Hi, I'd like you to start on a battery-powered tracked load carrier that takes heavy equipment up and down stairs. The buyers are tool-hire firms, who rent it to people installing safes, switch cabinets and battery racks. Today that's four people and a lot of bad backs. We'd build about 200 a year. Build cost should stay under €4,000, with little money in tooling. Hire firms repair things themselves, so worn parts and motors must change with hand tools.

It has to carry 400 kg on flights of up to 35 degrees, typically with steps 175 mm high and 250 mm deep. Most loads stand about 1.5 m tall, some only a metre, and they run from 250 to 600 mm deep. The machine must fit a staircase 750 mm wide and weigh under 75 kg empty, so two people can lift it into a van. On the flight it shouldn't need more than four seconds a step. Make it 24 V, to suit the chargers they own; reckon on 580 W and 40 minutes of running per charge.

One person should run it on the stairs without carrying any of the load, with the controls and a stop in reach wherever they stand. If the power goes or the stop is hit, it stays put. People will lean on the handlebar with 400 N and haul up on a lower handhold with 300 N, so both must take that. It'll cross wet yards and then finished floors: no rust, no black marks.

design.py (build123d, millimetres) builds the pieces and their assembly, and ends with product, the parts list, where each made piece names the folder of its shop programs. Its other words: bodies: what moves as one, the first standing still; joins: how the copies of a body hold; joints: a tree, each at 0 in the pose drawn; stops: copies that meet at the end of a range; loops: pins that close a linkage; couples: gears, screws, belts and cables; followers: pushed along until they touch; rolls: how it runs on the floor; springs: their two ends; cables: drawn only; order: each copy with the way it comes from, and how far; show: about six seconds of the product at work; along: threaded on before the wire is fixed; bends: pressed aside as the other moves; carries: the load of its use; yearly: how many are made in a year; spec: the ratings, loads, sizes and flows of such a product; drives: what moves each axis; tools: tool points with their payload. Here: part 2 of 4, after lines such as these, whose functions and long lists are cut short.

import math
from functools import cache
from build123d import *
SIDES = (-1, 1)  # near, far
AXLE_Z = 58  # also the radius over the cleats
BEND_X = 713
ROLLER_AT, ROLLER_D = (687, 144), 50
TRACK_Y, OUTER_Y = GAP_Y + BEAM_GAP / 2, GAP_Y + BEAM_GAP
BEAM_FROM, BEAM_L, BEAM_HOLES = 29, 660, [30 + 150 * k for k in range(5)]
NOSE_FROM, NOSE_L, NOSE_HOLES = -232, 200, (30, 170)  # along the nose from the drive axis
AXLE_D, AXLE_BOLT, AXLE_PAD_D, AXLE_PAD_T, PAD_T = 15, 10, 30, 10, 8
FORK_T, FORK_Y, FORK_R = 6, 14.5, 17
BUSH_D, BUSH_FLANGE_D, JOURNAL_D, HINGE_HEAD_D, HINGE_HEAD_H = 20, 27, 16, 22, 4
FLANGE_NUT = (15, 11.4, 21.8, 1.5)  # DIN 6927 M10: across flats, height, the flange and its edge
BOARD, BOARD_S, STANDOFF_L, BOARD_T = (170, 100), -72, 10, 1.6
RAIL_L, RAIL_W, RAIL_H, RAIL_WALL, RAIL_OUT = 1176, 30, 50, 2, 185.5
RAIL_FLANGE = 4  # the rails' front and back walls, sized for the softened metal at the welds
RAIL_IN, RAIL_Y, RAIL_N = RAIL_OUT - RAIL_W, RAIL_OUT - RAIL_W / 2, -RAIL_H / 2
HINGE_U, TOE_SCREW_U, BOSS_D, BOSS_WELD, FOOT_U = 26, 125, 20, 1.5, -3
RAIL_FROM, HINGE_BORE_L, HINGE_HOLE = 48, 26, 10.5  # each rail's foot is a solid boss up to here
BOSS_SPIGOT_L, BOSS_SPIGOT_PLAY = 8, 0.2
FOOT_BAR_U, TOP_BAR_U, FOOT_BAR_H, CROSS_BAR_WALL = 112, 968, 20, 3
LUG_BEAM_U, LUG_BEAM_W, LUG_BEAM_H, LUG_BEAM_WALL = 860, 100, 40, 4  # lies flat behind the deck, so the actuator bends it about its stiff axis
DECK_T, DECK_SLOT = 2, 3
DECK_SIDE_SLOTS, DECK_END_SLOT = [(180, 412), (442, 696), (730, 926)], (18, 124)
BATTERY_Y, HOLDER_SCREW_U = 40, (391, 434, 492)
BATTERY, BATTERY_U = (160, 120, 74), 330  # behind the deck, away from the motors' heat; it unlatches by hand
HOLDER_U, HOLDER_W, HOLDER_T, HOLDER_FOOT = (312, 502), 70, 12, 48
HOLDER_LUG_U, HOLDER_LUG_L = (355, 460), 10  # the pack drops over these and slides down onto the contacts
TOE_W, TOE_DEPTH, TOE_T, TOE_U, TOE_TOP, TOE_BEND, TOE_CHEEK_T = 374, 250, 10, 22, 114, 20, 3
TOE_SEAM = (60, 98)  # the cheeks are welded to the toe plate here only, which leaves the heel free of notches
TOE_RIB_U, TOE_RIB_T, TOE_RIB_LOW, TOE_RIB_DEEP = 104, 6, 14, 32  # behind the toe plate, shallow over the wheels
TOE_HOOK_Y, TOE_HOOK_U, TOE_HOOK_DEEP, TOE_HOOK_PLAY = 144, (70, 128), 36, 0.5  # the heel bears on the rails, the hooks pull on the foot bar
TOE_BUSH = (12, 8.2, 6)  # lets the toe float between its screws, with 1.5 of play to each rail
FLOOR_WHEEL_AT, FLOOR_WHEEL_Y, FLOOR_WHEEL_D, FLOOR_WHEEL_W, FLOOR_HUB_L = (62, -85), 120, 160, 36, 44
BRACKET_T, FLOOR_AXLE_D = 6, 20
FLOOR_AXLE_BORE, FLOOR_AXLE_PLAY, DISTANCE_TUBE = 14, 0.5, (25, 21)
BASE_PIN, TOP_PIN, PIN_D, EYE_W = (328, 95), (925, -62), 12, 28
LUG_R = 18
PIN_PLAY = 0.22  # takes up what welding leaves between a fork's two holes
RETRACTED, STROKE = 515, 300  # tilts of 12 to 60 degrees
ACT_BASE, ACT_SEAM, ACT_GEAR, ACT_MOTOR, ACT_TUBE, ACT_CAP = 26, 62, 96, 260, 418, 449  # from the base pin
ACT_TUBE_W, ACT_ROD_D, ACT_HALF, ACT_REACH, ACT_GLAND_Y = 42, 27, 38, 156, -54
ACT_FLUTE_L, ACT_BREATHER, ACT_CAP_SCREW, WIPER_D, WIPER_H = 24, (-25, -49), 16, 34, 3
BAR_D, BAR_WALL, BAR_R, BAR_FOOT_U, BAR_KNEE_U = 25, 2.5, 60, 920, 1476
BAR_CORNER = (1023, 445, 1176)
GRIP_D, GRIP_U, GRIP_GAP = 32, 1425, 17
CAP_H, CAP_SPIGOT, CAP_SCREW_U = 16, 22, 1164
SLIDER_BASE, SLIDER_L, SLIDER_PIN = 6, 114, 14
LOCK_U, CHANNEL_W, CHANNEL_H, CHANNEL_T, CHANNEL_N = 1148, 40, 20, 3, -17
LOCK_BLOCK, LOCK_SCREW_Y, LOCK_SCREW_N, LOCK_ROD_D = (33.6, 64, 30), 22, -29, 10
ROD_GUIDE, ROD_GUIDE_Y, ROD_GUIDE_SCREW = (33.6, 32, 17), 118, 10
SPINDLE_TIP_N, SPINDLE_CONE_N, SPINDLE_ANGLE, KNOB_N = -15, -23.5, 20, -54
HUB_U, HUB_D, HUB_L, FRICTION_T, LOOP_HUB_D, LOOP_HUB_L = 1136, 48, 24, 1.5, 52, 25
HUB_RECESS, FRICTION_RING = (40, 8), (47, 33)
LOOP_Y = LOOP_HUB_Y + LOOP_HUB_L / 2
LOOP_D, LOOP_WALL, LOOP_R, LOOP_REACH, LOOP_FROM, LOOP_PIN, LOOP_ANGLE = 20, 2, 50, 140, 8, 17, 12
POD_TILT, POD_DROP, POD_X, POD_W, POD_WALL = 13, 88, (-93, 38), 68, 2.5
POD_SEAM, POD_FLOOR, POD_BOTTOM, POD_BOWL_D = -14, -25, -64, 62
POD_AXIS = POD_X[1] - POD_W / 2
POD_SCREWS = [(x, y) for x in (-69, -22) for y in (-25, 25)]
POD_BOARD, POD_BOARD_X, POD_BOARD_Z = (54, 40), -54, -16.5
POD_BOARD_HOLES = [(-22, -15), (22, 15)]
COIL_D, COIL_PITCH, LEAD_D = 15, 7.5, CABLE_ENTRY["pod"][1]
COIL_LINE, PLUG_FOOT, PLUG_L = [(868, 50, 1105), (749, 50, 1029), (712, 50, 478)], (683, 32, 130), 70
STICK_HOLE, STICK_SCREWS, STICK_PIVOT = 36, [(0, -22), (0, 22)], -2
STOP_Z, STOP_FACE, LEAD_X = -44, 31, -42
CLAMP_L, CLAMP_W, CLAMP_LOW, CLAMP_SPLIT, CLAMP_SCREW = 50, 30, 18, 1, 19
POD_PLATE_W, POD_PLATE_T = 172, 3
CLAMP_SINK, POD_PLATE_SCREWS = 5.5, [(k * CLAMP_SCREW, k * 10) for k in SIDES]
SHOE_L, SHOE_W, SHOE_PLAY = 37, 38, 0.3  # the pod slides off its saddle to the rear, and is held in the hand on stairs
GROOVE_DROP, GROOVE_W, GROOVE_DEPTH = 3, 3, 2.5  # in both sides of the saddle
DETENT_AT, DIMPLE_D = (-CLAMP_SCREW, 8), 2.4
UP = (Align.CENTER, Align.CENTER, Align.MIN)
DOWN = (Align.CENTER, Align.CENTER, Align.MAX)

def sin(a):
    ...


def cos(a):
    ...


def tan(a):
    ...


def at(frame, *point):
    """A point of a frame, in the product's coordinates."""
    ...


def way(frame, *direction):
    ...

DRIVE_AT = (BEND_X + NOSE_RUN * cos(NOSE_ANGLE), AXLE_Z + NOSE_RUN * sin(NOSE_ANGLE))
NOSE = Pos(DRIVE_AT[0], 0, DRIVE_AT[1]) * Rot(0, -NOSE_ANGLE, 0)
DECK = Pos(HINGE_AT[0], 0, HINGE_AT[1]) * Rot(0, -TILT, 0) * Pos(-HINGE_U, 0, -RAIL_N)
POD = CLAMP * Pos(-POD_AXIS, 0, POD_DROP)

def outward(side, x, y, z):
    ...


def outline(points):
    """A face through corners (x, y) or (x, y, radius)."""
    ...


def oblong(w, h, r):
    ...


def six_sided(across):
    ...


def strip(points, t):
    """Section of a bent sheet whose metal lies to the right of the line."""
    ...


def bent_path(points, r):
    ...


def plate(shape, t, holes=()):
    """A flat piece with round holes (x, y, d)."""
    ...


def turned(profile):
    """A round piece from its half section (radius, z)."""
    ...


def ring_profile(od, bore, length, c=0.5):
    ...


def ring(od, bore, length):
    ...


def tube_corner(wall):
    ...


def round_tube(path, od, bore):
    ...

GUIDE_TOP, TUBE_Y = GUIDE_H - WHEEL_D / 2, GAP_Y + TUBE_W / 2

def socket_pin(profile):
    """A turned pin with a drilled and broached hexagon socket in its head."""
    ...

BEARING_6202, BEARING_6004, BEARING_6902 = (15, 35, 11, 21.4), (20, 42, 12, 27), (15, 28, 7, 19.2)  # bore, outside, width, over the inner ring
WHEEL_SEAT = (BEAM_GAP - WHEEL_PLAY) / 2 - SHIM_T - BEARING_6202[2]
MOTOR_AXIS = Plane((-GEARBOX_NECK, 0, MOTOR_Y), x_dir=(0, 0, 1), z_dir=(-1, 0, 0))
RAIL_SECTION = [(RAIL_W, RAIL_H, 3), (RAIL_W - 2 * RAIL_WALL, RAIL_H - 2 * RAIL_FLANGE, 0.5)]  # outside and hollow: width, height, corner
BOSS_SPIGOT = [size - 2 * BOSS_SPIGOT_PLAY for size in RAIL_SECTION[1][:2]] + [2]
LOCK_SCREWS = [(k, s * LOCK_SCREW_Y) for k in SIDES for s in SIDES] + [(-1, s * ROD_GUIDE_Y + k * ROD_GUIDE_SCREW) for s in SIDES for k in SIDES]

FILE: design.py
def make_top_channel():
    """Open to the back; houses the handlebar lock."""
    with BuildPart() as part:
        with BuildSketch(Plane.YZ):
            Rectangle(CHANNEL_W, CHANNEL_H, align=(Align.CENTER, Align.MIN))
            with Locations((0, CHANNEL_T)):
                Rectangle(CHANNEL_W - 2 * CHANNEL_T, CHANNEL_H, align=(Align.CENTER, Align.MIN), mode=Mode.SUBTRACT)
        extrude(amount=RAIL_IN, both=True)
        Hole(3.25)
        with Locations(*[Plane((y, k * CHANNEL_W / 2, CHANNEL_N - LOCK_SCREW_N), z_dir=(0, k, 0)) for k, y in LOCK_SCREWS]):
            Hole(2.75, CHANNEL_T + 1)
    return part.part


DECK_U = (FOOT_BAR_U + RAIL_W, TOP_BAR_U)
HOLDER_SCREWS = [(u, BATTERY_Y) for u in HOLDER_SCREW_U]


def make_deck():
    """Lies flush between the rails; the tongues between its slots are welded."""
    with BuildSketch() as shape:
        with Locations((sum(DECK_U) / 2, 0)):
            Rectangle(DECK_U[1] - DECK_U[0], 2 * RAIL_IN)
        for a, b in DECK_SIDE_SLOTS:
            with Locations(*[((a + b) / 2, s * RAIL_IN) for s in SIDES]):
                RectangleRounded(b - a, 2 * DECK_SLOT, 2, mode=Mode.SUBTRACT)
        with Locations(*[(u, s * sum(DECK_END_SLOT) / 2) for u in DECK_U for s in SIDES]):
            RectangleRounded(2 * DECK_SLOT, DECK_END_SLOT[1] - DECK_END_SLOT[0], 2, mode=Mode.SUBTRACT)
    return plate(shape.sketch, DECK_T, [(*p, 5.5) for p in HOLDER_SCREWS])


def make_actuator_lug():
    """Spans the lug beam's back from wall to wall"""
    corner_r, back, (u, n) = tube_corner(LUG_BEAM_WALL), -DECK_T - LUG_BEAM_H, TOP_PIN
    a, b = LUG_BEAM_U + corner_r, LUG_BEAM_U + LUG_BEAM_W - corner_r
    return plate(outline([(a, back), (b, back), (b, n - LUG_R, LUG_R), (u - LUG_R, n - LUG_R, LUG_R), (a, back - 6)]), BRACKET_T, [(u, n, PIN_D)])


def make_wheel_bracket():
    u, n = FLOOR_WHEEL_AT
    return plate(outline([(u - 38, -RAIL_H), (u + 42, -RAIL_H), (u + 14, n - 19, 18), (u - 19, n - 19, 18)]), BRACKET_T, [(u, n, FLOOR_AXLE_D + 0.5)])


def make_hinge_boss():
    """The rail's solid foot, bored from +y for the hinge pin and reamed after welding. Its spigot backs a butt weld all round, which is dressed flush"""
    with BuildPart() as part:
        with BuildSketch(Plane.YZ.offset(FOOT_U)):
            RectangleRounded(*RAIL_SECTION[0])
        extrude(amount=RAIL_FROM - FOOT_U)
        with BuildSketch(Plane.YZ.offset(RAIL_FROM)):
            RectangleRounded(*BOSS_SPIGOT)
        extrude(amount=BOSS_SPIGOT_L)
        chamfer(part.edges().group_by(Axis.X)[-1], 1)
        with Locations(outward(1, HINGE_U, RAIL_W / 2, 0)):
            CounterSinkHole(JOURNAL_D / 2, JOURNAL_D / 2 + 0.5, HINGE_BORE_L, 90)
            Hole(HINGE_HOLE / 2)
    return part.part


def toe_boss_profile():
    """Through a rail, with a weld chamfer at each end; the beads are dressed flush."""
    r, c = BOSS_D / 2 - 0.05, BOSS_WELD
    return [(4.5, 0), (r - c, 0), (r, c), (r, RAIL_W - c), (r - c, RAIL_W), (4.5, RAIL_W), (4, RAIL_W - 0.5), (4, 0.5)]


def make_toe_boss():  # tapped M8
    return turned(toe_boss_profile())


def rail_hub_profile():
    r, (bore, deep) = HUB_D / 2, HUB_RECESS
    return [(bore / 2, 0), (r, 0), (r, HUB_L - 0.5), (r - 0.5, HUB_L), (4, HUB_L), (4, deep), (bore / 2, deep)]


def make_rail_hub():  # tapped M8
    return turned(rail_hub_profile())


TOE_LINE = [(TOE_U, TOE_T + TOE_DEPTH), (TOE_U, 0, TOE_BEND + TOE_T), (TOE_TOP, 0)]


def make_toe_plate():
    with BuildPart() as part:
        with BuildSketch(Plane.XZ):
            add(strip(TOE_LINE[::-1], TOE_T))
        extrude(amount=TOE_W / 2, both=True)
        fillet(part.edges().filter_by(Axis.X).group_by(Axis.Z)[-1], 10)
    return part.part


def make_toe_rib():
    end, wheel = TOE_HOOK_Y, FLOOR_WHEEL_Y - FLOOR_HUB_L / 2
    half = [(end, 0), (end, -TOE_RIB_LOW), (wheel - 2, -TOE_RIB_LOW, 10), (wheel - 30, -TOE_RIB_DEEP, 10)]
    return plate(outline(half + [(-p[0], *p[1:]) for p in half[::-1]]), TOE_RIB_T)


def make_toe_hook():
    (a, b), back, jaw, low = TOE_HOOK_U, FOOT_BAR_U - 1, -FOOT_BAR_H - TOE_HOOK_PLAY, -TOE_HOOK_DEEP
    rim = [(a, 0), (back, 0), (back, jaw, 3), (b, jaw, 2), (b, low + 8, 3), (FOOT_BAR_U, low, 10), (a + TOE_HOOK_DEEP - 8, low, 10), (a, -8, 5)]
    return plate(outline(rim), TOE_RIB_T)


def make_toe_cheek():
    """Hangs the toe on the hinge pin; the pin's hole is long across the rail, so the heel always comes to bear."""
    (a, b), foot, top = TOE_SEAM, TOE_U - 10, TOE_SCREW_U + 16
    rim = [(foot, -RAIL_H, 3), (top, -RAIL_H, 5), (top, -1, 5), (b, -1, 3), (b, TOE_T, 2), (a, TOE_T, 2), (a, -2, 4), (foot, -2, 5)]
    with BuildSketch() as shape:
        add(outline(rim))
        with Locations((TOE_SCREW_U - 5, RAIL_N)):
            SlotCenterToCenter(12, TOE_BUSH[0] + 1, mode=Mode.SUBTRACT)
        with Locations((HINGE_U, RAIL_N)):
            SlotOverall(JOURNAL_D + 2, JOURNAL_D + 0.4, rotation=90, mode=Mode.SUBTRACT)
    return plate(shape.sketch, TOE_CHEEK_T)


FLOOR_HUB_Y = (FLOOR_WHEEL_Y - FLOOR_HUB_L / 2, FLOOR_WHEEL_Y + FLOOR_HUB_L / 2)
SPACER_L, DISTANCE_L = RAIL_IN - FLOOR_HUB_Y[1] - FLOOR_AXLE_PLAY, 2 * FLOOR_HUB_Y[0] - FLOOR_AXLE_PLAY
FLOOR_CLIP_Y, FORK_OUT = RAIL_OUT + FLOOR_AXLE_PLAY, FORK_Y + BRACKET_T
PIN_GRIP, PIN_THREAD, PIN_RUNOUT, PIN_HEAD = 2 * FORK_OUT - 0.2, 16, 1.6, (20, 7)
FLOOR_GROOVE = (FLOOR_CLIP_Y, FLOOR_CLIP_Y + 1.3)


def floor_axle_profile():
    """Precision tube through both wheels, with a DIN 471 groove at each end."""
    r, groove, (a, b) = FLOOR_AXLE_D / 2, CIRCLIPS[FLOOR_AXLE_D][5] / 2, FLOOR_GROOVE
    return mirrored([(FLOOR_AXLE_BORE / 2, b + 3), (r - 1, b + 3), (r, b + 2), (r, b), (groove, b), (groove, a), (r, a)])


def make_floor_axle():
    return turned(floor_axle_profile())


def make_distance_tube():
    return ring(*DISTANCE_TUBE, DISTANCE_L)


def wheel_spacer_profile():
    return ring_profile(28, FLOOR_AXLE_D + 0.2, SPACER_L)


def make_wheel_spacer():
    return turned(wheel_spacer_profile())


def actuator_pin_profile():
    """Head above z = 0, M10 after the shoulder. The nut nips the fork, so only the eye turns; the shoulder keeps the eye free."""
    r, h, top, end = (PIN_D - PIN_PLAY) / 2, PIN_HEAD[0] / 2, PIN_HEAD[1], -PIN_GRIP - PIN_THREAD
    return [(0, end), (4, end), (5, end + 1), (5, -PIN_GRIP), (r - 0.3, -PIN_GRIP), (r, 0.3 - PIN_GRIP), (r, 0), (h, 0), (h, top - 1), (h - 1, top), (0, top)]


def make_actuator_pin():
    return socket_pin(actuator_pin_profile())


def mirrored(half):
    return half + [(p[0], -p[1], *p[2:]) for p in half[::-1]]


def make_wheel_centre():
    w = FLOOR_WHEEL_W / 2
    return turned(mirrored([(FLOOR_AXLE_D / 2 + 0.05, FLOOR_HUB_L / 2), (19, FLOOR_HUB_L / 2), (21, 4), (36, 4), (37, w - 7), (41, w - 7), (42, 4), (51, 4), (53, w - 2), (58, w - 2)]))


def make_wheel_tyre():
    w = FLOOR_WHEEL_W / 2
    return turned(mirrored([(58, w - 2), (62, w), (FLOOR_WHEEL_D / 2, w, 9)]))


def holder_lug(play=0):
    half = [(10 + play, 0), (10 + play, 3 - play), (16 + play, 3 - play), (16 + play, 6 + play)]
    return outline(half + [(-y, z) for y, z in half[::-1]])


def make_battery_holder():
    """Plate with the contacts and the lead in its foot, and a latch at its top; x runs up the rails, z = 0 lies on the deck's back"""
    (a, b), top = HOLDER_U, BATTERY_U + BATTERY[0]
    with BuildPart() as part:
        with BuildSketch(Plane.XZ):
            add(outline([(a, 0), (b, 0), (b, HOLDER_T, 2), (BATTERY_U, HOLDER_T), (BATTERY_U, HOLDER_FOOT, 2), (a, HOLDER_FOOT, 4)]))
        extrude(amount=HOLDER_W / 2, both=True)
        with BuildSketch(*[Plane((u, 0, HOLDER_T), x_dir=(0, 1, 0), z_dir=(1, 0, 0)) for u in HOLDER_LUG_U]):
            add(holder_lug())
        extrude(amount=HOLDER_LUG_L)
        with Locations((top, 0, HOLDER_T)):
            Box(4, 30, 20, align=(Align.MIN, Align.CENTER, Align.MIN))
        with Locations(*[(u, 0, 0) for u in HOLDER_SCREW_U]):
            Cylinder(2.5, HOLDER_T, align=UP, mode=Mode.SUBTRACT)
    return part.part


def make_battery():
    with BuildPart() as part:
        Box(*BATTERY, align=(Align.MIN, Align.CENTER, Align.MIN))
        fillet(part.edges(), 6)
        with BuildSketch(*[Plane.YZ.offset(u - BATTERY_U) for u in HOLDER_LUG_U]):
            add(holder_lug(0.1))
        extrude(amount=HOLDER_LUG_L + 1, mode=Mode.SUBTRACT)
        with Locations(*[(u - BATTERY_U, 0, 0) for u in HOLDER_LUG_U]):
            Box(HOLDER_LUG_L + 2, 33, 6.5, align=(Align.MAX, Align.CENTER, Align.MIN), mode=Mode.SUBTRACT)
    return part.part


# ---- Actuator; z runs from its lower pin to its upper, the motor lies on the near side
ACT_FLUTES = [(k * x, y) for k in SIDES for x, y in ((ACT_HALF + 1, 2), (ACT_HALF + 1, -56), (ACT_HALF - 9.5, 31 - ACT_REACH))] + [(0, 3 - ACT_REACH)]
ACT_CAP_SCREWS = [(j * ACT_CAP_SCREW, k * ACT_CAP_SCREW) for j in SIDES for k in SIDES]


def make_actuator_housing():
    h, reach = ACT_HALF, -ACT_REACH
    with BuildPart() as part:
        with BuildSketch(Plane.XY.offset(ACT_BASE)):
            add(outline([(-h, -30, 4), (-h, reach + 44, 6), (21 - h, reach, 8), (h - 21, reach, 8), (h, reach + 44, 6), (h, -30, 4)]))
        extrude(amount=ACT_MOTOR - ACT_BASE)
        with BuildSketch(Plane.YZ):  # the top falls away from the tube, the underside rises
            add(outline([(0, ACT_BASE), (reach + 12, ACT_BASE), (reach - 1, ACT_BASE + 13), (reach - 1, ACT_MOTOR - 20), (reach + 5, ACT_MOTOR - 14), (-66, ACT_MOTOR), (0, ACT_MOTOR)]))
        extrude(amount=h + 1, both=True, mode=Mode.INTERSECT)
        with BuildSketch(Plane.XY.offset(ACT_BASE)):  # gear case
            add(outline([(-h - 4, 30, 8), (-h - 4, -92, 3), (h + 4, -92, 3), (h + 4, 30, 8)]))
        extrude(amount=ACT_GEAR - ACT_BASE)
        with BuildSketch(Plane.XY.offset(ACT_GEAR)):  # web to the tube
            with Locations((0, -ACT_TUBE_W / 2)):
                Rectangle(30, 12, align=(Align.CENTER, Align.MAX))
        extrude(amount=ACT_MOTOR - ACT_GEAR)
        with BuildSketch(Plane.XZ):  # lower eye
            Circle(14)
            Rectangle(28, ACT_BASE, align=(Align.CENTER, Align.MIN))
            Circle(PIN_D / 2, mode=Mode.SUBTRACT)
        extrude(amount=EYE_W / 2, both=True)
        with BuildSketch(Plane.XY.offset(ACT_BASE)):  # screw flutes
            with Locations(*ACT_FLUTES):
                Circle(4.5)
        extrude(amount=ACT_FLUTE_L, mode=Mode.SUBTRACT)
        seam = Plane.XY.offset(ACT_SEAM)
        cut = section(section_by=seam, mode=Mode.PRIVATE).face()
        with BuildSketch(seam):
            Rectangle(4 * h, 3 * ACT_REACH)
            add(Face(seam.to_local_coords(cut.outer_wire()).offset_2d(-0.8)), mode=Mode.SUBTRACT)
        extrude(amount=1, mode=Mode.SUBTRACT)
        with Locations((0, ACT_GLAND_Y, ACT_MOTOR)):
            Cylinder(10, 8, align=UP)
        with Locations((*ACT_BREATHER, ACT_MOTOR)):
            Hole(2.5, 6)
    return part.part


def make_actuator_gland():
    with BuildPart() as part:
        add(plate(six_sided(18), 14))
        add(turned([(0, 14), (8.5, 14), (8.5, 21, 4), (0, 21)]))
        Hole(4)
    return part.part


def make_actuator_tube():
    with BuildPart() as part:
        add(plate(oblong(ACT_TUBE_W, ACT_TUBE_W, 5), ACT_TUBE - ACT_GEAR, [(0, 0, ACT_ROD_D + 7)]))
        with BuildSketch():  # slots for limit sensors
            with Locations((0, -ACT_TUBE_W / 2), (0, ACT_TUBE_W / 2)):
                Rectangle(5, 4)
        extrude(amount=ACT_TUBE - ACT_GEAR, mode=Mode.SUBTRACT)
    return part.part


def make_actuator_cap():
    with BuildPart() as part:
        add(plate(oblong(ACT_TUBE_W + 1, ACT_TUBE_W + 1, 5), ACT_CAP - ACT_TUBE, [(0, 0, ACT_ROD_D + 0.1)]))
        chamfer(part.faces().sort_by(Axis.Z)[-1].outer_wire().edges(), 1.5)
    return part.part


def make_actuator_wiper():
    r = ACT_ROD_D / 2 + 0.05
    return turned([(r, 0), (WIPER_D / 2, 0), (WIPER_D / 2, WIPER_H - 1.5), (r + 1, WIPER_H), (r, WIPER_H)])


def make_actuator_screw():
    """The head of a screw in the actuator's cap or case."""
    return socket_screw([(0, 0), (3, 0), (3, 2.5), (2.5, 3), (0, 3)], 2.5, 1.8)


def make_actuator_rod():
    """z = 0 is its eye."""
    with BuildPart() as part:
        add(turned([(0, ACT_GEAR + 4 - RETRACTED), (ACT_ROD_D / 2, ACT_GEAR + 4 - RETRACTED), (ACT_ROD_D / 2, -24), (EYE_W / 2, -24), (EYE_W / 2, 12), (EYE_W / 2 - 3, 15), (0, 15)]))
        with Locations(Plane.XZ):
            Hole(PIN_D / 2)
    return part.part


TIE_Z = 384


def make_cable_tie():
    """Round the actuator's tube and its lead."""
    w = ACT_TUBE_W / 2
    rim = [(-w, w, 5), (-w, -w, 5), (-11, -w - 10, 4), (-3, -w - 10, 4), (w, -w, 5), (w, w, 5)]
    with BuildSketch() as shape:
        add(Face(outline(rim).outer_wire().offset_2d(1)))
        add(outline(rim), mode=Mode.SUBTRACT)
    return plate(shape.sketch, 3.6)


# ---- Handlebar
def bar_points(side, start):
    x, y, z = BAR_CORNER
    return [at(DECK, start, side * RAIL_Y, RAIL_N), at(DECK, BAR_KNEE_U, side * RAIL_Y, RAIL_N), (x, side * y, z)]


def handlebar_points():
    return bar_points(-1, BAR_FOOT_U) + bar_points(1, BAR_FOOT_U)[::-1]


def make_handlebar():
    with BuildPart() as part:
        add(round_tube(bent_path(handlebar_points(), BAR_R), BAR_D, BAR_D - 2 * BAR_WALL))
        with Locations(*[DECK * Pos(BAR_FOOT_U + SLIDER_PIN, s * RAIL_Y, RAIL_N) for s in SIDES]):
            Cylinder(2.5, 2 * BAR_D, mode=Mode.SUBTRACT)
    return part.part


def grip(side):
    return round_tube(bent_path(bar_points(side, GRIP_U) + [(BAR_CORNER[0], side * GRIP_GAP, BAR_CORNER[2])], BAR_R), GRIP_D, BAR_D + 0.05)


def make_near_grip():
    return grip(-1)


def make_far_grip():
    return grip(1)


CAP_SIZE, CAP_CHAMFER = (RAIL_H + 4, RAIL_W + 4, 4), 2
SPIGOT, SPIGOT_GAP, SPIGOT_BORE = (RAIL_H - 2 * RAIL_FLANGE - 0.5, RAIL_W - 2 * RAIL_WALL - 1), 14, BAR_D + 0.3  # fills a rail before and behind the handlebar's leg


def make_rail_cap():
    with BuildPart() as part:
        with BuildSketch():
            RectangleRounded(*CAP_SIZE)
        extrude(amount=CAP_H)
        chamfer(part.edges().group_by(Axis.Z)[-1], CAP_CHAMFER)
        Box(*SPIGOT, CAP_SPIGOT, align=DOWN)
        chamfer(part.edges().group_by(Axis.Z)[0], 1)
        Hole(SPIGOT_BORE / 2)
        Box(SPIGOT_GAP, RAIL_W, CAP_SPIGOT, align=DOWN, mode=Mode.SUBTRACT)
        with Locations(Plane((RAIL_H / 2, 0, CAP_SCREW_U - RAIL_L), z_dir=(1, 0, 0))):
            Hole(1.35, RAIL_H / 2)
    return part.part


def make_slider():
    """On the foot of each leg; its horns stop against the rail cap"""
    with BuildPart() as part:
        with Locations((0, 0, -SLIDER_BASE)):
            Box(*SPIGOT, SLIDER_BASE + SLIDER_L, align=UP)
        chamfer(part.edges().group_by(Axis.Z)[0], 1)
        Cylinder(SPIGOT_BORE / 2, SLIDER_L, align=UP, mode=Mode.SUBTRACT)
        with BuildSketch(Plane.XZ):
            add(slider_gap())
        extrude(amount=RAIL_W, both=True, mode=Mode.SUBTRACT)
        with Locations(Plane.YZ * Pos(0, SLIDER_PIN)):
            Hole(2.5)
    return part.part


def slider_gap():
    w = SPIGOT_GAP / 2
    return outline([(-w, 0, 6), (w, 0, 6), (w, SLIDER_L + 2 * w), (-w, SLIDER_L + 2 * w)])


BLOCK_N = CHANNEL_N - CHANNEL_T
ROD_GROOVE = LOCK_ROD_D + 0.2


def rod_saddle(size, screw_y):
    """Saddle over a lock rod, with two M5 holes; z = 0 lies in the channel."""
    with BuildPart() as part:
        Box(*size, align=UP)
        Box(ROD_GROOVE, size[1], ROD_GROOVE, align=UP, mode=Mode.SUBTRACT)
        with BuildSketch(Plane.YZ):
            with Locations(*[(s * screw_y, BLOCK_N - LOCK_SCREW_N) for s in SIDES]):
                Circle(2.5)
        extrude(amount=size[0], both=True, mode=Mode.SUBTRACT)
    return part.part


def make_lock_block():
    with BuildPart() as part:
        add(rod_saddle(LOCK_BLOCK, LOCK_SCREW_Y))
        Hole(6)  # M12
    return part.part


def make_rod_guide():
    return rod_saddle(ROD_GUIDE, ROD_GUIDE_SCREW)


SPINDLE_CONE = (SPINDLE_TIP_N - SPINDLE_CONE_N, SPINDLE_TIP_N - SPINDLE_CONE_N + 3 / tan(SPINDLE_ANGLE))
SPINDLE_SHOULDER, SPINDLE_STUD = SPINDLE_TIP_N - KNOB_N, 12
ROD_APEX = 3 + (SPINDLE_CONE_N - RAIL_N) * tan(SPINDLE_ANGLE)
LOCK_ROD_L = RAIL_Y - BAR_D / 2 - ROD_APEX


def lock_spindle_profile():
    """Pilot, cone, M12, and M8 for the knob."""
    a, end = SPINDLE_SHOULDER, SPINDLE_SHOULDER + SPINDLE_STUD
    return [(0, 0), (2, 0), (3, 1), (3, SPINDLE_CONE[0]), (6, SPINDLE_CONE[1]), (6, a - 1), (5, a), (3.1, a), (3.1, a + 2.5), (4, a + 2.5), (4, end - 0.9), (3.1, end), (0, end)]


def make_lock_spindle():
    return turned(lock_spindle_profile())


def lock_rod_profile():
    r = LOCK_ROD_D / 2
    return [(0, 0), (r, r * tan(SPINDLE_ANGLE)), (r, LOCK_ROD_L - 0.5), (r - 0.5, LOCK_ROD_L), (0, LOCK_ROD_L)]


def make_lock_rod():
    return turned(lock_rod_profile())


def make_star_knob():
    with BuildPart() as part:
        with Locations((0, 0, 13)):
            Cylinder(20, 13, align=UP)
        fillet(part.edges(), 3)
        with PolarLocations(22.5, 7):
            Cylinder(6, 26, align=UP, mode=Mode.SUBTRACT)
        Cylinder(7, 13, align=UP)
        Cylinder(4, 14, align=UP, mode=Mode.SUBTRACT)
    return part.part


def loop_points():
    return [(LOOP_FROM, -LOOP_Y, 0), (LOOP_REACH, -LOOP_Y, 0), (LOOP_REACH, LOOP_Y, 0), (LOOP_FROM, LOOP_Y, 0)]


def make_grab_loop():
    with BuildPart() as part:
        add(round_tube(bent_path(loop_points(), LOOP_R), LOOP_D, LOOP_D - 2 * LOOP_WALL))
        with Locations(Plane.XZ * Pos(LOOP_PIN, 0)):
            Hole(2)
    return part.part


def loop_hub_profile():
    r = LOOP_HUB_D / 2
    return [(4.25, 0), (r - 1, 0), (r, 1), (r, LOOP_HUB_L - 2), (r - 2, LOOP_HUB_L), (4.25, LOOP_HUB_L)]


def make_loop_hub():
    with BuildPart() as part:
        add(turned(loop_hub_profile()))
        with Locations(Plane((LOOP_HUB_D / 2, 0, LOOP_HUB_L / 2), z_dir=(1, 0, 0))):
            Hole(LOOP_D / 2 + 0.1, LOOP_HUB_D / 2 - LOOP_FROM)
        with Locations((LOOP_PIN, 0)):
            Hole(2)
    return part.part


def make_friction_washer():
    return ring(*FRICTION_RING, FRICTION_T)


# ---- Joystick pod
def pod_outline(inset=0):
    with BuildSketch() as shape:
        with Locations((sum(POD_X) / 2, 0)):
            SlotOverall(POD_X[1] - POD_X[0] - 2 * inset, POD_W - 2 * inset)
    return shape.sketch


KEYPAD, KEYPAD_X, GAUGE_X, GAUGE = (50, 44), -53, -70, (24, 5)


def make_pod_cover():
    with BuildPart() as part:
        extrude(pod_outline(), amount=POD_SEAM)
        fillet(part.edges().group_by(Axis.Z)[-1], 3)
        with BuildSketch(Plane.XY.offset(POD_SEAM)):
            add(pod_outline(POD_WALL))
            with Locations(*POD_SCREWS):
                Circle(3.5, mode=Mode.SUBTRACT)
        extrude(amount=-POD_SEAM - POD_WALL, mode=Mode.SUBTRACT)
        with Locations(*[(*p, POD_SEAM) for p in POD_SCREWS]):
            Cylinder(1.2, 10, align=UP, mode=Mode.SUBTRACT)
        with BuildSketch():
            Circle(STICK_HOLE / 2 + 0.2)
            with Locations(*STICK_SCREWS):
                Circle(1.7)
            with Locations((KEYPAD_X + 18, 0)):
                SlotOverall(14, 3, rotation=90)  # for the keypad's tail
            with Locations((GAUGE_X, 0)):
                SlotOverall(*GAUGE, rotation=90)
        extrude(amount=-POD_WALL, mode=Mode.SUBTRACT)
    return part.part

def pod_bowl(inset):
    with BuildSketch() as shape:
        with Locations((POD_AXIS, 0)):
            Circle(POD_BOWL_D / 2 - inset)
        with Locations((STOP_FACE - inset, 0)):
            Rectangle(POD_W, POD_W, align=(Align.MIN, Align.CENTER), mode=Mode.SUBTRACT)
    return shape.sketch


POD_BOARD_POSTS = [(POD_BOARD_X + x, y) for x, y in POD_BOARD_HOLES]
SHOE_END = POD_AXIS + CLAMP_L / 2  # bears on the saddle when the stop button is struck


def shoe_way(half):
    """The way for the saddle through the pod's shoe, with a flared mouth."""
    mouth = SHOE_END - SHOE_L
    return outline(mirrored([(mouth, half + 1), (mouth + 3, half), (SHOE_END, half)]))


def make_pod_base():
    with BuildPart() as part:
        with BuildSketch(Plane.XY.offset(POD_SEAM)):
            add(pod_outline())
        extrude(amount=POD_FLOOR - POD_SEAM)
        fillet(part.edges().group_by(Axis.Z)[0], 2.5)
        with BuildSketch(Plane.XY.offset(POD_FLOOR)):
            add(pod_bowl(0))
        extrude(amount=POD_BOTTOM - POD_FLOOR)
        chamfer(part.edges().group_by(Axis.Z)[0], 2)
        with BuildSketch(Plane.XY.offset(POD_BOTTOM + 2)):  # shoe
            add(pod_bowl(0))
            with Locations((SHOE_END - SHOE_L, 0)):
                Rectangle(POD_BOWL_D, SHOE_W, align=(Align.MIN, Align.CENTER), mode=Mode.INTERSECT)
        extrude(amount=SHOE_PLAY - 2 - GROOVE_DROP - GROOVE_W)
        for half, deep in ((CLAMP_W / 2, GROOVE_DROP + SHOE_PLAY), (CLAMP_W / 2 - GROOVE_DEPTH, GROOVE_DROP + GROOVE_W)):
            with BuildSketch(Plane.XY.offset(POD_BOTTOM)):
                add(shoe_way(half + SHOE_PLAY))
            extrude(amount=-deep, mode=Mode.SUBTRACT)
        with Locations((POD_AXIS + DETENT_AT[0], DETENT_AT[1], POD_BOTTOM)):
            Cone(DIMPLE_D / 2, 0, DIMPLE_D / 2, align=UP, mode=Mode.SUBTRACT)
        with BuildSketch(Plane.XY.offset(POD_SEAM)):
            add(pod_outline(POD_WALL))
            with Locations(*POD_SCREWS):
                Circle(3.5, mode=Mode.SUBTRACT)
        extrude(amount=POD_FLOOR + POD_WALL - POD_SEAM, mode=Mode.SUBTRACT)
        with BuildSketch(Plane.XY.offset(POD_FLOOR + POD_WALL)):
            add(pod_bowl(POD_WALL))
        extrude(amount=POD_BOTTOM + 4 - POD_FLOOR - POD_WALL, mode=Mode.SUBTRACT)
        with Locations(*[(*p, POD_FLOOR + POD_WALL) for p in POD_BOARD_POSTS]):
            Cylinder(3.5, POD_BOARD_Z - POD_FLOOR - POD_WALL, align=UP)
        with Locations(*[(*p, POD_BOARD_Z) for p in POD_BOARD_POSTS]):
            Hole(1.2, POD_BOARD_Z - POD_FLOOR)
        with Locations(*[(*p, POD_SEAM) for p in POD_SCREWS]):
            Hole(1.65, POD_SEAM - POD_FLOOR)
        with Locations((LEAD_X, 0, POD_FLOOR + POD_WALL)):
            Hole(4, POD_WALL)
        with Locations(Plane((STOP_FACE, 0, STOP_Z), z_dir=(1, 0, 0))):
            Hole(8.1, 2 * POD_WALL)
    return part.part


def make_pod_board():
    return plate(oblong(*POD_BOARD, 3), BOARD_T, [(*p, 3.2) for p in POD_BOARD_HOLES])


def make_keypad():
    """Membrane with power, mode and two speed keys, and the battery gauge's window."""
    with BuildPart() as part:
        add(plate(oblong(*KEYPAD, 12), 0.8))
        with Locations((-4, -10), (-4, 10), (12, -10), (12, 10)):
            Cylinder(5, 1.8, align=UP)
        with BuildSketch():
            with Locations((GAUGE_X - KEYPAD_X, 0)):
                SlotOverall(*GAUGE, rotation=90)
        extrude(amount=1.3)
    return part.part


def make_joystick_base():
    with BuildPart() as part:
        add(turned([(0, -24), (STICK_HOLE / 2, -24), (STICK_HOLE / 2, 0), (27, 0), (27, 5), (24, 8), (17, 8), (17, 0.5), (4.05, 0.5), (4.05, -7), (0, -7)]))
        with Locations(*STICK_SCREWS):
            Cylinder(1.5, 6.5, align=UP, mode=Mode.SUBTRACT)
    return part.part


def make_joystick_boot():
    folds = [(r, z + dz) for k, z in enumerate((8, 15, 22)) for r, dz in ((21 - 1.5 * k, 2), (21 - 1.5 * k, 3.5), (16 - 1.5 * k, 6.5))]
    return turned([(15, 8), (19, 8), *folds[:-1], (14.5, 27.5), (13, 27.5), (13, 25), (15, 12)])


def make_joystick_knob():
    with BuildPart() as part:
        add(turned([(0, 0), (2.5, 0), (2.5, 32), (14, 29), (22, 29, 1), (22, 33, 2), (8, 42, 6), (9.5, 72, 6), (0, 72)]))
        with Locations((0, 0, STICK_PIVOT)):
            Sphere(4)
    return part.part


def make_lead_grommet():  # grips the lead
    bore = LEAD_D / 2 - 0.1
    return turned([(bore, -1.5), (5.5, -1.5), (5.5, 0), (4, 0), (4, POD_WALL), (5.5, POD_WALL), (5.5, POD_WALL + 1.5), (bore, POD_WALL + 1.5)])


def clamp_outline(high):
    w = CLAMP_L / 2
    with BuildSketch() as shape:
        add(outline([(-w, CLAMP_SPLIT / 2), (w, CLAMP_SPLIT / 2), (w, high, 2), (-w, high, 2)]))
        Circle(BAR_D / 2, mode=Mode.SUBTRACT)
    return shape.sketch


CLAMP_HIGH = POD_DROP + POD_BOTTOM
GROOVE_AT = CLAMP_HIGH - GROOVE_DROP - GROOVE_W / 2
SADDLE_HOLES = [*[(k * CLAMP_SCREW, CLAMP_W / 2) for k in SIDES], (DETENT_AT[0], CLAMP_W / 2 - DETENT_AT[1])]  # M5: two clamp screws and the ball plunger


def make_pod_saddle():
    with BuildPart() as part:
        add(plate(clamp_outline(CLAMP_HIGH), CLAMP_W))
        with Locations(*[Plane((x, CLAMP_SPLIT / 2, z), z_dir=(0, -1, 0)) for x, z in SADDLE_HOLES]):
            Hole(2.5)
        with Locations((0, GROOVE_AT, 0), (0, GROOVE_AT, CLAMP_W)):
            Box(CLAMP_L, GROOVE_W, 2 * GROOVE_DEPTH, mode=Mode.SUBTRACT)
    return part.part


def make_pod_clamp():
    with BuildPart() as part:
        add(plate(clamp_outline(CLAMP_LOW), CLAMP_W))
        with Locations(*[Plane((k * CLAMP_SCREW, CLAMP_LOW, CLAMP_W / 2), z_dir=(0, 1, 0)) for k in SIDES]):
            CounterBoreHole(2.75, 4.5, CLAMP_SINK)
        with Locations(*[Plane((x, CLAMP_LOW, CLAMP_W / 2 + y), z_dir=(0, 1, 0)) for x, y in POD_PLATE_SCREWS]):
            Hole(2)  # M4
    return part.part


def make_pod_plate():
    """Knock guard under the pod's clamp."""
    return plate(oblong(CLAMP_L, POD_PLATE_W, 4), POD_PLATE_T, [(*p, 4.5) for p in POD_PLATE_SCREWS])


LEAD_ENDS = (at(POD, LEAD_X, 0, POD_FLOOR + POD_WALL + 1.5), list(PLUG_FOOT))


def make_coiled_lead():
    """Straight from the pod, coiled over the grab loop, and straight again down to its M12 connector."""
    line, points = bent_path(COIL_LINE, 30), []
    steps = round(line.length / COIL_PITCH) * 6
    for k in range(steps + 1):
        centre, ahead = line @ (k / steps), line % (k / steps)
        points.append(centre + (Vector(0, 1, 0) * cos(60 * k) + ahead.cross(Vector(0, 1, 0)) * sin(60 * k)) * (COIL_D / 2))
    start, end = Vector(LEAD_ENDS[0]), Vector(LEAD_ENDS[1]) + Vector(0, 0, PLUG_L)
    down, ahead = Vector(way(POD, 0, 0, -1)), (line % 0)
    coil = Edge.make_spline(points)
    head = Edge.make_bezier(start, start + down * 50, points[0] - ahead * 60, points[0] - ahead * 25 - (coil % 0) * 12, points[0] - (coil % 0) * 8, points[0])
    tail = Edge.make_bezier(points[-1], points[-1] + (coil % 1) * 8, points[-1] + (line % 1) * 25 + (coil % 1) * 10, points[-1] + (line % 1) * 60, end + Vector(0, 0, 100), end)
    with BuildPart() as part:
        with BuildSketch(Plane(start, z_dir=down)):
            Circle(LEAD_D / 2)
        sweep(path=Wire([head, *[coil.trim(k / 12, (k + 1) / 12) for k in range(12)], tail]))
        with Locations(PLUG_FOOT):
            add(turned([(0, 0), (7, 0), (7, 16), (5.5, 16), (5.5, 17), (7.5, 17), (7.5, 29), (5.5, 29), (5.5, 30), (7.5, 30), (7.5, 52), (4.5, 58), (4, PLUG_L), (0, PLUG_L)]))
    return part.part


# ---- Standard parts
CAP_HEADS = {5: 8.5, 6: 10, 8: 13}
BUTTON_HEADS = {3: (5.7, 1.65), 4: (7.6, 2.2), 5: (9.5, 2.75), 6: (10.5, 3.3), 8: (14, 4.4)}
WASHERS = {8: (16, 8.4, 1.6), 10: (20, 10.5, 2)}
LOCK_NUTS = {4: (7, 3.2, 5), 10: (16, 8.4, 11.4)}
CIRCLIPS = {20: (1.2, 4, 2.6, 2, 4, 19, 3.6), 25: (1.2, 4.4, 3, 2, 4, 23.9, 4.2)}
LOCK_WASHER_T = 0.5
TAPPING_HEADS = {2.9: (5.5, 2.4), 3.5: (6.6, 2.9), 4.2: (8, 3.5)}


def shank(d, length):
    return [(0, -length), (0.39 * d, -length), (d / 2, 0.11 * d - length), (d / 2, 0)]


def socket_screw(profile, key, depth):
    with BuildPart() as part:
        add(turned(profile))
        with BuildSketch(Plane.XY.offset(profile[-1][1])):
            RegularPolygon(key / 2, 6, major_radius=False)
        extrude(amount=-depth, mode=Mode.SUBTRACT)
    return part.part


def cross_screw(profile, d):
    with BuildPart() as part:
        add(turned(profile))
        with Locations((0, 0, profile[-1][1])):
            Box(d, d / 5, d / 2.5, align=DOWN, mode=Mode.SUBTRACT)
            Box(d / 5, d, d / 2.5, align=DOWN, mode=Mode.SUBTRACT)
    return part.part


def make_cap_screw(d, length):  # ISO 4762
    r = CAP_HEADS[d] / 2
    return socket_screw(shank(d, length) + [(r, 0), (r, 0.9 * d), (r - 0.1 * d, d), (0, d)], d - 1 - (d > 6), 0.55 * d)


def make_button_screw(d, length):  # ISO 7380
    r, h = BUTTON_HEADS[d][0] / 2, BUTTON_HEADS[d][1]
    return socket_screw(shank(d, length) + [(r, 0), (r, 0.15 * h), (0.78 * r, 0.62 * h), (0.45 * r, h), (0, h)], 0.62 * d, 0.6 * h)


def make_pan_screw(d, length):  # ISO 7045
    return cross_screw(shank(d, length) + [(d, 0), (d, 0.35 * d), (0.6 * d, 0.775 * d), (0, 0.775 * d)], d)


def make_guard_screw(length):
    """M4 with a captive toothed washer; its tip stays clear of the track."""
    with BuildPart() as part:
        with Locations((0, 0, LOCK_WASHER_T)):
            add(make_pan_screw(4, length))
        Cylinder(4, LOCK_WASHER_T, align=UP)
    return part.part


def make_tapping_screw(d, length):
    r, h = TAPPING_HEADS[d][0] / 2, TAPPING_HEADS[d][1]
    return cross_screw([(0, -length), (0.1 * d, -length), (d / 2, 0.8 * d - length), (d / 2, 0), (r, 0), (r, 0.55 * h), (0.65 * r, h), (0, h)], d)


def hexagon(across, height):
    with BuildPart() as part:
        add(plate(six_sided(across), height))
        c = 0.06 * across
        add(turned([(0, 0), (across / 2, 0), (0.6 * across, c), (0.6 * across, height - c), (across / 2, height), (0, height)]), mode=Mode.INTERSECT)
    return part.part


def make_axle_bolt(length):  # ISO 4017 M10
    with BuildPart() as part:
        add(hexagon(16, 6.4))
        add(turned(shank(AXLE_BOLT, length) + [(0, 0)]))
    return part.part


def make_lock_nut(d):  # ISO 10511
    across, height, top = LOCK_NUTS[d]
    with BuildPart() as part:
        add(hexagon(across, height))
        add(turned([(0, height), (0.47 * across, height), (0.4 * across, top), (0, top)]))
        Hole(d / 2)
    return part.part


def make_hinge_nut():  # DIN 6927 M10
    across, height, flange, edge = FLANGE_NUT
    with BuildPart() as part:
        add(hexagon(across, height))
        add(turned([(0, 0), (flange / 2, 0), (flange / 2, edge), (across / 2 - 0.5, 2 * edge), (0, 2 * edge)]))
        Hole(5)
    return part.part


def make_washer(d):  # ISO 7089
    return ring(*WASHERS[d])


def make_circlip(shaft):  # DIN 471
    t, lug, b, hole, wide, groove, gap = CIRCLIPS[shaft]
    inner, across = groove / 2, gap / 2 + wide / 2
    with BuildPart() as part:
        with BuildSketch() as shape:
            with Locations((0, 0.2 * b)):
                Circle(inner + 0.8 * b)
            with Locations((-across, -0.6 * inner), (across, -0.6 * inner)):
                Rectangle(wide, inner + lug, align=(Align.CENTER, Align.MAX))
            Circle(inner + lug, mode=Mode.INTERSECT)
            Circle(inner, mode=Mode.SUBTRACT)
            Rectangle(gap, inner + 2 * lug, align=(Align.CENTER, Align.MAX), mode=Mode.SUBTRACT)
            fillet(shape.vertices(), 0.15 * b)
            down = math.sqrt((inner + lug - hole) ** 2 - across ** 2)
            with Locations((-across, -down), (across, -down)):
                Circle(hole / 2, mode=Mode.SUBTRACT)
        extrude(amount=t)
    return part.part


def make_dowel(d, length):  # ISO 2338
    r, c = d / 2, d / 10
    return turned([(0, 0), (r - c, 0), (r, c), (r, length - c), (r - c, length), (0, length)])


def make_key(w, h, length):  # DIN 6885 A
    return plate(SlotOverall(length, w), h)


def make_inner_ring(bore, outside, width, race):
    return ring(race, bore, width)


def make_outer_ring(bore, outside, width, race):
    r, seal = outside / 2, (outside + race) / 4 + 1
    return turned([(race / 2 + 0.05, 0.3), (seal, 0.3), (seal, 0), (r, 0), (r, width), (seal, width), (seal, width - 0.3), (race / 2 + 0.05, width - 0.3)])


# ---- Charging socket
CIRCULAR_GX_RING = 3  # pins on the circle
CIRCULAR_GX_PC = 7.6  # pins' circle
CIRCULAR_GX_PIND = 2  # pin diameter
CIRCULAR_GX_THREAD = 16  # thread, pitch 1 mm
CIRCULAR_GX_FRONT = 11.5  # from the panel's back to the front end
CIRCULAR_GX_FLANGE = 19  # flange diameter
CIRCULAR_GX_FT = 2.5  # flange thickness
CIRCULAR_GX_REAR = 16  # diameter behind the flange
CIRCULAR_GX_BACK = 7.5  # from the panel's back to the insert's end
CIRCULAR_GX_CUP = 4.5  # length of the solder cups
CIRCULAR_GX_L = 23.5  # length overall
CIRCULAR_GX_INSIDE = 13.2  # bore for the plug
CIRCULAR_GX_NUT = 18  # nut across flats
CIRCULAR_GX_NUTT = 2  # nut thickness


def make_circular_gx_shell():
    with BuildPart() as shell:
        with BuildSketch(Plane.XY.offset(-CIRCULAR_GX_BACK)):
            Circle(CIRCULAR_GX_REAR / 2)
        extrude(amount=CIRCULAR_GX_BACK)
        with BuildSketch(Plane.XY.offset(-CIRCULAR_GX_FT)):
            Circle(CIRCULAR_GX_FLANGE / 2)
        extrude(amount=CIRCULAR_GX_FT)
        with BuildSketch():
            Circle(CIRCULAR_GX_THREAD / 2)
        extrude(amount=CIRCULAR_GX_FRONT)
        chamfer(shell.faces().sort_by(Axis.Z)[-1].edges(), 0.4)
        Cylinder(CIRCULAR_GX_INSIDE / 2, 3 * CIRCULAR_GX_L, mode=Mode.SUBTRACT)
        with Locations((0, CIRCULAR_GX_INSIDE / 2, 0)):  # the slot for the plug's key
            Box(2.2, 1.2, CIRCULAR_GX_FRONT + 1, align=(Align.CENTER, Align.CENTER, Align.MIN), mode=Mode.SUBTRACT)
    return shell.part


def make_circular_gx_insert():
    with BuildPart() as insert:
        with Locations((0, 0, -CIRCULAR_GX_BACK)):
            Cylinder(CIRCULAR_GX_INSIDE / 2 + 0.01, CIRCULAR_GX_BACK + 1, align=(Align.CENTER, Align.CENTER, Align.MIN))
        with PolarLocations(CIRCULAR_GX_PC / 2, CIRCULAR_GX_RING, start_angle=90 + 180 / CIRCULAR_GX_RING):
            Cylinder(CIRCULAR_GX_PIND / 2, 3 * CIRCULAR_GX_L, mode=Mode.SUBTRACT)
    return insert.part


def make_circular_gx_pins():
    with BuildPart() as pins:
        with BuildSketch(Plane.XY.offset(-CIRCULAR_GX_BACK - CIRCULAR_GX_CUP)):
            with PolarLocations(CIRCULAR_GX_PC / 2, CIRCULAR_GX_RING, start_angle=90 + 180 / CIRCULAR_GX_RING):
                Circle(CIRCULAR_GX_PIND / 2)
        extrude(amount=CIRCULAR_GX_L - 2)
        chamfer(pins.faces().group_by(Axis.Z)[-1].edges(), 0.2 * CIRCULAR_GX_PIND)
        with BuildSketch(Plane.XY.offset(-CIRCULAR_GX_BACK - CIRCULAR_GX_CUP)):  # hollow ends for the solder
            with PolarLocations(CIRCULAR_GX_PC / 2, CIRCULAR_GX_RING, start_angle=90 + 180 / CIRCULAR_GX_RING):
                Circle(0.32 * CIRCULAR_GX_PIND)
        extrude(amount=CIRCULAR_GX_CUP - 0.5, mode=Mode.SUBTRACT)
    return pins.part


def make_circular_gx_nut():
    with BuildPart() as nut:
        with BuildSketch(Plane.XY.offset(2)):
            RegularPolygon(CIRCULAR_GX_NUT / 2, 6, major_radius=False)
            Circle(CIRCULAR_GX_THREAD / 2 + 0.04, mode=Mode.SUBTRACT)
        extrude(amount=CIRCULAR_GX_NUTT)
    return nut.part


# ---- Stop button
EMERGENCY_STOP_D = 16  # threaded body in the hole
EMERGENCY_STOP_COLLAR = 20  # collar diameter
EMERGENCY_STOP_COLLAR_H = 5  # collar height
EMERGENCY_STOP_HEAD = 30  # mushroom head diameter
EMERGENCY_STOP_HEAD_H = 14  # head height
EMERGENCY_STOP_RISE = 27  # head's top above the panel
EMERGENCY_STOP_TRAVEL = 4  # travel to the latch
EMERGENCY_STOP_PANEL = 2  # panel thickness that it is drawn for
EMERGENCY_STOP_MAX_PANEL = 3.5  # thickest panel
EMERGENCY_STOP_NUT = 20  # fixing ring diameter
EMERGENCY_STOP_NUT_H = 4  # fixing ring height
EMERGENCY_STOP_DEEP = 28  # depth behind the panel's front, without solder tabs
EMERGENCY_STOP_BLOCK_W = 8.8  # width of one contact block
EMERGENCY_STOP_BLOCK_L = 17.8  # length of the contact blocks
EMERGENCY_STOP_BLOCKS = 2  # contact blocks side by side
EMERGENCY_STOP_TERM_W = 2.8  # solder tab's width
EMERGENCY_STOP_TERM_T = 0.5  # solder tab's thickness
EMERGENCY_STOP_TERM_L = 6  # solder tab's length


def make_emergency_stop_body():
    with BuildPart() as body:
        Cylinder(EMERGENCY_STOP_COLLAR / 2, EMERGENCY_STOP_COLLAR_H, align=(Align.CENTER, Align.CENTER, Align.MIN))
        fillet(body.edges().group_by(Axis.Z)[-1], 1.2)
        Cylinder(EMERGENCY_STOP_D / 2, EMERGENCY_STOP_MAX_PANEL + EMERGENCY_STOP_NUT_H + 2, rotation=(180, 0, 0), align=(Align.CENTER, Align.CENTER, Align.MIN))
        with Locations((0, 0, EMERGENCY_STOP_COLLAR_H)):
            Cylinder(0.41 * EMERGENCY_STOP_D + 0.15, 2 * EMERGENCY_STOP_TRAVEL + 2, mode=Mode.SUBTRACT)  # the head's stem slides here
    return body.part


def make_emergency_stop_head():
    with BuildPart() as head:
        with Locations((0, 0, EMERGENCY_STOP_RISE - EMERGENCY_STOP_HEAD_H / 2)):
            Cylinder(EMERGENCY_STOP_HEAD / 2, EMERGENCY_STOP_HEAD_H)
        fillet(head.edges().group_by(Axis.Z)[-1], 0.5 * EMERGENCY_STOP_HEAD_H)
        fillet(head.edges().group_by(Axis.Z)[0], 1.5)
        with Locations((0, 0, EMERGENCY_STOP_COLLAR_H - 0.8)):
            Cylinder(0.41 * EMERGENCY_STOP_D, EMERGENCY_STOP_RISE - EMERGENCY_STOP_COLLAR_H - 2, align=(Align.CENTER, Align.CENTER, Align.MIN))
        with BuildSketch(Plane.XY.offset(EMERGENCY_STOP_RISE)):  # arrows that show the way to turn
            r = 0.19 * EMERGENCY_STOP_HEAD
            for a in (0, 120, 240):
                SlotArc(CenterArc((0, 0), r, a, 60), 0.035 * EMERGENCY_STOP_HEAD)
                with Locations(Location((r * cos(a), r * sin(a), 0), (0, 0, a + 30))):
                    RegularPolygon(0.07 * EMERGENCY_STOP_HEAD, 3)
        extrude(amount=-0.7, mode=Mode.SUBTRACT)
    return head.part


def make_emergency_stop_nut():
    with BuildPart() as nut:
        with Locations((0, 0, -EMERGENCY_STOP_PANEL - EMERGENCY_STOP_NUT_H / 2)):
            Cylinder(EMERGENCY_STOP_NUT / 2, EMERGENCY_STOP_NUT_H)
            with PolarLocations(EMERGENCY_STOP_NUT / 2, 12):
                Cylinder(0.05 * EMERGENCY_STOP_NUT, EMERGENCY_STOP_NUT_H, mode=Mode.SUBTRACT)
            Cylinder(EMERGENCY_STOP_D / 2, EMERGENCY_STOP_NUT_H, mode=Mode.SUBTRACT)
    return nut.part


def make_emergency_stop_contacts():
    top = -EMERGENCY_STOP_MAX_PANEL - EMERGENCY_STOP_NUT_H - 2
    with BuildPart() as contacts:
        with Locations((0, 0, top - 3)):
            Box(EMERGENCY_STOP_COLLAR, EMERGENCY_STOP_COLLAR, 6)  # coupling on the body's end
        fillet(contacts.edges().filter_by(Axis.Z), 2)
        with Locations((0, 0, (top - 6 - EMERGENCY_STOP_DEEP) / 2)):
            with GridLocations(EMERGENCY_STOP_BLOCK_W, 0, EMERGENCY_STOP_BLOCKS, 1):
                Box(EMERGENCY_STOP_BLOCK_W - 0.3, EMERGENCY_STOP_BLOCK_L, EMERGENCY_STOP_DEEP + top - 6)
        with Locations((0, 0, -EMERGENCY_STOP_DEEP - EMERGENCY_STOP_TERM_L / 2)):
            with GridLocations(EMERGENCY_STOP_BLOCK_W, EMERGENCY_STOP_BLOCK_L - 1.6 * EMERGENCY_STOP_TERM_W, EMERGENCY_STOP_BLOCKS, 2):
                Box(EMERGENCY_STOP_TERM_W, EMERGENCY_STOP_TERM_T, EMERGENCY_STOP_TERM_L)
    return contacts.part


# ---- Detent of the pod
BALL_PLUNGER_D = 5  # thread, M
BALL_PLUNGER_L = 12  # body length, without the nose
BALL_PLUNGER_NOSE = 3  # ball diameter
BALL_PLUNGER_S = 0.9  # stroke; the nose stands out as far
BALL_PLUNGER_SLOT = 0.8  # screwdriver slot's width; 0 with a hexagon socket
BALL_PLUNGER_HEX = 0  # hexagon socket across flats; 0 with a slot
BALL_PLUNGER_DEEP = 0.9  # depth of the slot or socket


def make_ball_plunger_body():
    r = BALL_PLUNGER_NOSE / 2
    lip = 0.12 * r
    mouth = math.sqrt(r * r - max(0, r - BALL_PLUNGER_S - lip) ** 2) + 0.02
    with BuildPart() as body:
        with Locations((0, 0, -BALL_PLUNGER_L / 2)):
            Cylinder(BALL_PLUNGER_D / 2, BALL_PLUNGER_L)
        chamfer(body.edges().filter_by(GeomType.CIRCLE), 0.08 * BALL_PLUNGER_D)
        with Locations((0, 0, -lip / 2)):
            Cylinder(mouth, lip, mode=Mode.SUBTRACT)  # rolled in, keeps the ball
        with Locations((0, 0, -lip - 0.3 * BALL_PLUNGER_L)):
            Cylinder(r + 0.05, 0.6 * BALL_PLUNGER_L, mode=Mode.SUBTRACT)  # room for the spring
        if BALL_PLUNGER_SLOT:
            with Locations((0, 0, BALL_PLUNGER_DEEP / 2 - BALL_PLUNGER_L)):
                Box(2 * BALL_PLUNGER_D, BALL_PLUNGER_SLOT, BALL_PLUNGER_DEEP, mode=Mode.SUBTRACT)
        else:
            with BuildSketch(Plane.XY.offset(-BALL_PLUNGER_L)):
                RegularPolygon(BALL_PLUNGER_HEX / 2, 6, major_radius=False)
            extrude(amount=BALL_PLUNGER_DEEP, mode=Mode.SUBTRACT)
    return body.part


def make_ball_plunger_ball():
    with BuildPart() as ball:
        with Locations((0, 0, BALL_PLUNGER_S - BALL_PLUNGER_NOSE / 2)):
            Sphere(BALL_PLUNGER_NOSE / 2)
    return ball.part


BALL_TOP = (DIMPLE_D + BALL_PLUNGER_NOSE) / 2 - BALL_PLUNGER_NOSE / 2 / sin(45)  # how deep the ball sits in the pod's dimple

# ---- Clamping lever of the grab loop
CLAMPING_LEVER_L = 63  # lever length, from the axis to the tip
CLAMPING_LEVER_D = 8  # thread diameter
CLAMPING_LEVER_STUD = 40  # stud length below the seat
CLAMPING_LEVER_HUB = 18.5  # hub diameter
CLAMPING_LEVER_COLLAR = 13  # diameter of the insert's seat
CLAMPING_LEVER_SEAT = 6  # height of the insert below the hub
CLAMPING_LEVER_HH = 26  # height of the hub's top over the seat
CLAMPING_LEVER_H = 39  # height of the lever's tip over the seat
CLAMPING_LEVER_LIFT = 3.5  # lift that frees the teeth


def make_clamping_lever_insert():
    low = Align.CENTER, Align.CENTER, Align.MIN
    with BuildPart() as insert:
        Cylinder(CLAMPING_LEVER_COLLAR / 2, CLAMPING_LEVER_SEAT, align=low)
        chamfer(insert.edges().group_by(Axis.Z)[0], 0.5)
        Cylinder(0.31 * CLAMPING_LEVER_HUB, CLAMPING_LEVER_SEAT + 0.3 * CLAMPING_LEVER_HH, align=low)  # toothed part, inside the hub
        with Locations((0, 0, CLAMPING_LEVER_SEAT)):
            Cylinder(0.12 * CLAMPING_LEVER_HUB, 0.95 * CLAMPING_LEVER_HH - CLAMPING_LEVER_SEAT, align=low)  # screw that holds the lever
        with Locations((0, 0, 0.88 * CLAMPING_LEVER_HH)):
            Cylinder(0.23 * CLAMPING_LEVER_HUB, 0.1 * CLAMPING_LEVER_HH, align=low)
        with Locations((0, 0, 0.98 * CLAMPING_LEVER_HH)):
            Box(0.5 * CLAMPING_LEVER_HUB, 0.07 * CLAMPING_LEVER_HUB, 0.1 * CLAMPING_LEVER_HH, mode=Mode.SUBTRACT)  # screwdriver slot
        with Locations((0, 0, -CLAMPING_LEVER_STUD)):
            Cone(0.4 * CLAMPING_LEVER_D, CLAMPING_LEVER_D / 2, 0.1 * CLAMPING_LEVER_D, align=low)
        with Locations((0, 0, 0.1 * CLAMPING_LEVER_D - CLAMPING_LEVER_STUD)):
            Cylinder(CLAMPING_LEVER_D / 2, CLAMPING_LEVER_STUD - 0.1 * CLAMPING_LEVER_D, align=low)
    return insert.part


def make_clamping_lever_lever():
    low = Align.CENTER, Align.CENTER, Align.MIN
    with BuildPart() as lever:
        # the arm: ovals from the hub up to the tip
        for x, z, w, h in [(0, 0.7 * CLAMPING_LEVER_HH, 0.62, 0.5), (0.3 * CLAMPING_LEVER_L, 0.86 * CLAMPING_LEVER_HH, 0.54, 0.42), (0.65 * CLAMPING_LEVER_L, CLAMPING_LEVER_H - 0.42 * CLAMPING_LEVER_HUB, 0.64, 0.44), (CLAMPING_LEVER_L, CLAMPING_LEVER_H - 0.2 * CLAMPING_LEVER_HUB, 0.68, 0.4)]:
            with BuildSketch(Plane((x, 0, z), x_dir=(0, 1, 0), z_dir=(1, 0, 0))):
                Ellipse(w * CLAMPING_LEVER_HUB / 2, h * CLAMPING_LEVER_HUB / 2)
        loft()
        fillet(lever.edges().group_by(Axis.X)[-1], 0.1 * CLAMPING_LEVER_HUB)
        with Locations((0, 0, CLAMPING_LEVER_SEAT)):
            Cone(CLAMPING_LEVER_HUB / 2, 0.44 * CLAMPING_LEVER_HUB, CLAMPING_LEVER_HH - CLAMPING_LEVER_SEAT, align=low)
        fillet(lever.edges().filter_by(GeomType.CIRCLE).group_by(Axis.Z)[-1], 0.08 * CLAMPING_LEVER_HUB)
        with Locations((0, 0, CLAMPING_LEVER_SEAT)):
            Cylinder(0.31 * CLAMPING_LEVER_HUB + 0.1, 0.3 * CLAMPING_LEVER_HH + 0.3, align=low, mode=Mode.SUBTRACT)
        Cylinder(0.12 * CLAMPING_LEVER_HUB + 0.1, CLAMPING_LEVER_HH, align=low, mode=Mode.SUBTRACT)
        with Locations((0, 0, 0.88 * CLAMPING_LEVER_HH - CLAMPING_LEVER_LIFT - 2.5)):  # room for the lift, the pressed spring and the screw's head
            Cylinder(0.23 * CLAMPING_LEVER_HUB + 0.15, CLAMPING_LEVER_HH, align=low, mode=Mode.SUBTRACT)
    return lever.part


# ---- Places
def across(u, n, w, h, half):
    """Place of a tube that lies across the product, from its front face u and its underside n."""
    return Pos(u + w / 2, -half, n + h / 2) * Rot(0, 0, 90)


def drive(side):
    """Frame of a gearmotor: x up the nose, z outward from the middle plane."""
    return NOSE * outward(side, 0, 0, 0)


def shaft(side):
    """Frame of a drive shaft: a tooth gap and the keys lie where the track meets the sprocket."""
    return Plane((DRIVE_AT[0], 0, DRIVE_AT[1]), x_dir=way(NOSE, 0, 0, -1), z_dir=(0, side, 0)).location


def key_place(side, d, key):
    return shaft(side) * Plane((d / 2 - key[3], 0, key[4]), x_dir=(0, 0, 1), z_dir=(1, 0, 0)).location


def motor(side):
    return drive(side) * MOTOR_AXIS.location


def up_rail(side, u):
    return DECK * Plane((u, side * RAIL_Y, RAIL_N), x_dir=(0, 0, -1), z_dir=(1, 0, 0)).location


FLIP = Rot(180, 0, 0)
WHEELS = [(s, p) for s in SIDES for p in ((0, AXLE_Z), (BEND_X, AXLE_Z), ROLLER_AT)]
WHEEL_BEARINGS = [outward(s, x, TRACK_Y + y, z) for s, (x, z) in WHEELS for y in (-WHEEL_SEAT - BEARING_6202[2], WHEEL_SEAT)]
BEAM_GUIDES = [Pos(BEAM_FROM, s * TUBE_Y, AXLE_Z + GUIDE_TOP) * FLIP for s in SIDES]
NOSE_GUIDES = [NOSE * Pos(NOSE_FROM, s * TUBE_Y, GUIDE_TOP) * FLIP for s in SIDES]
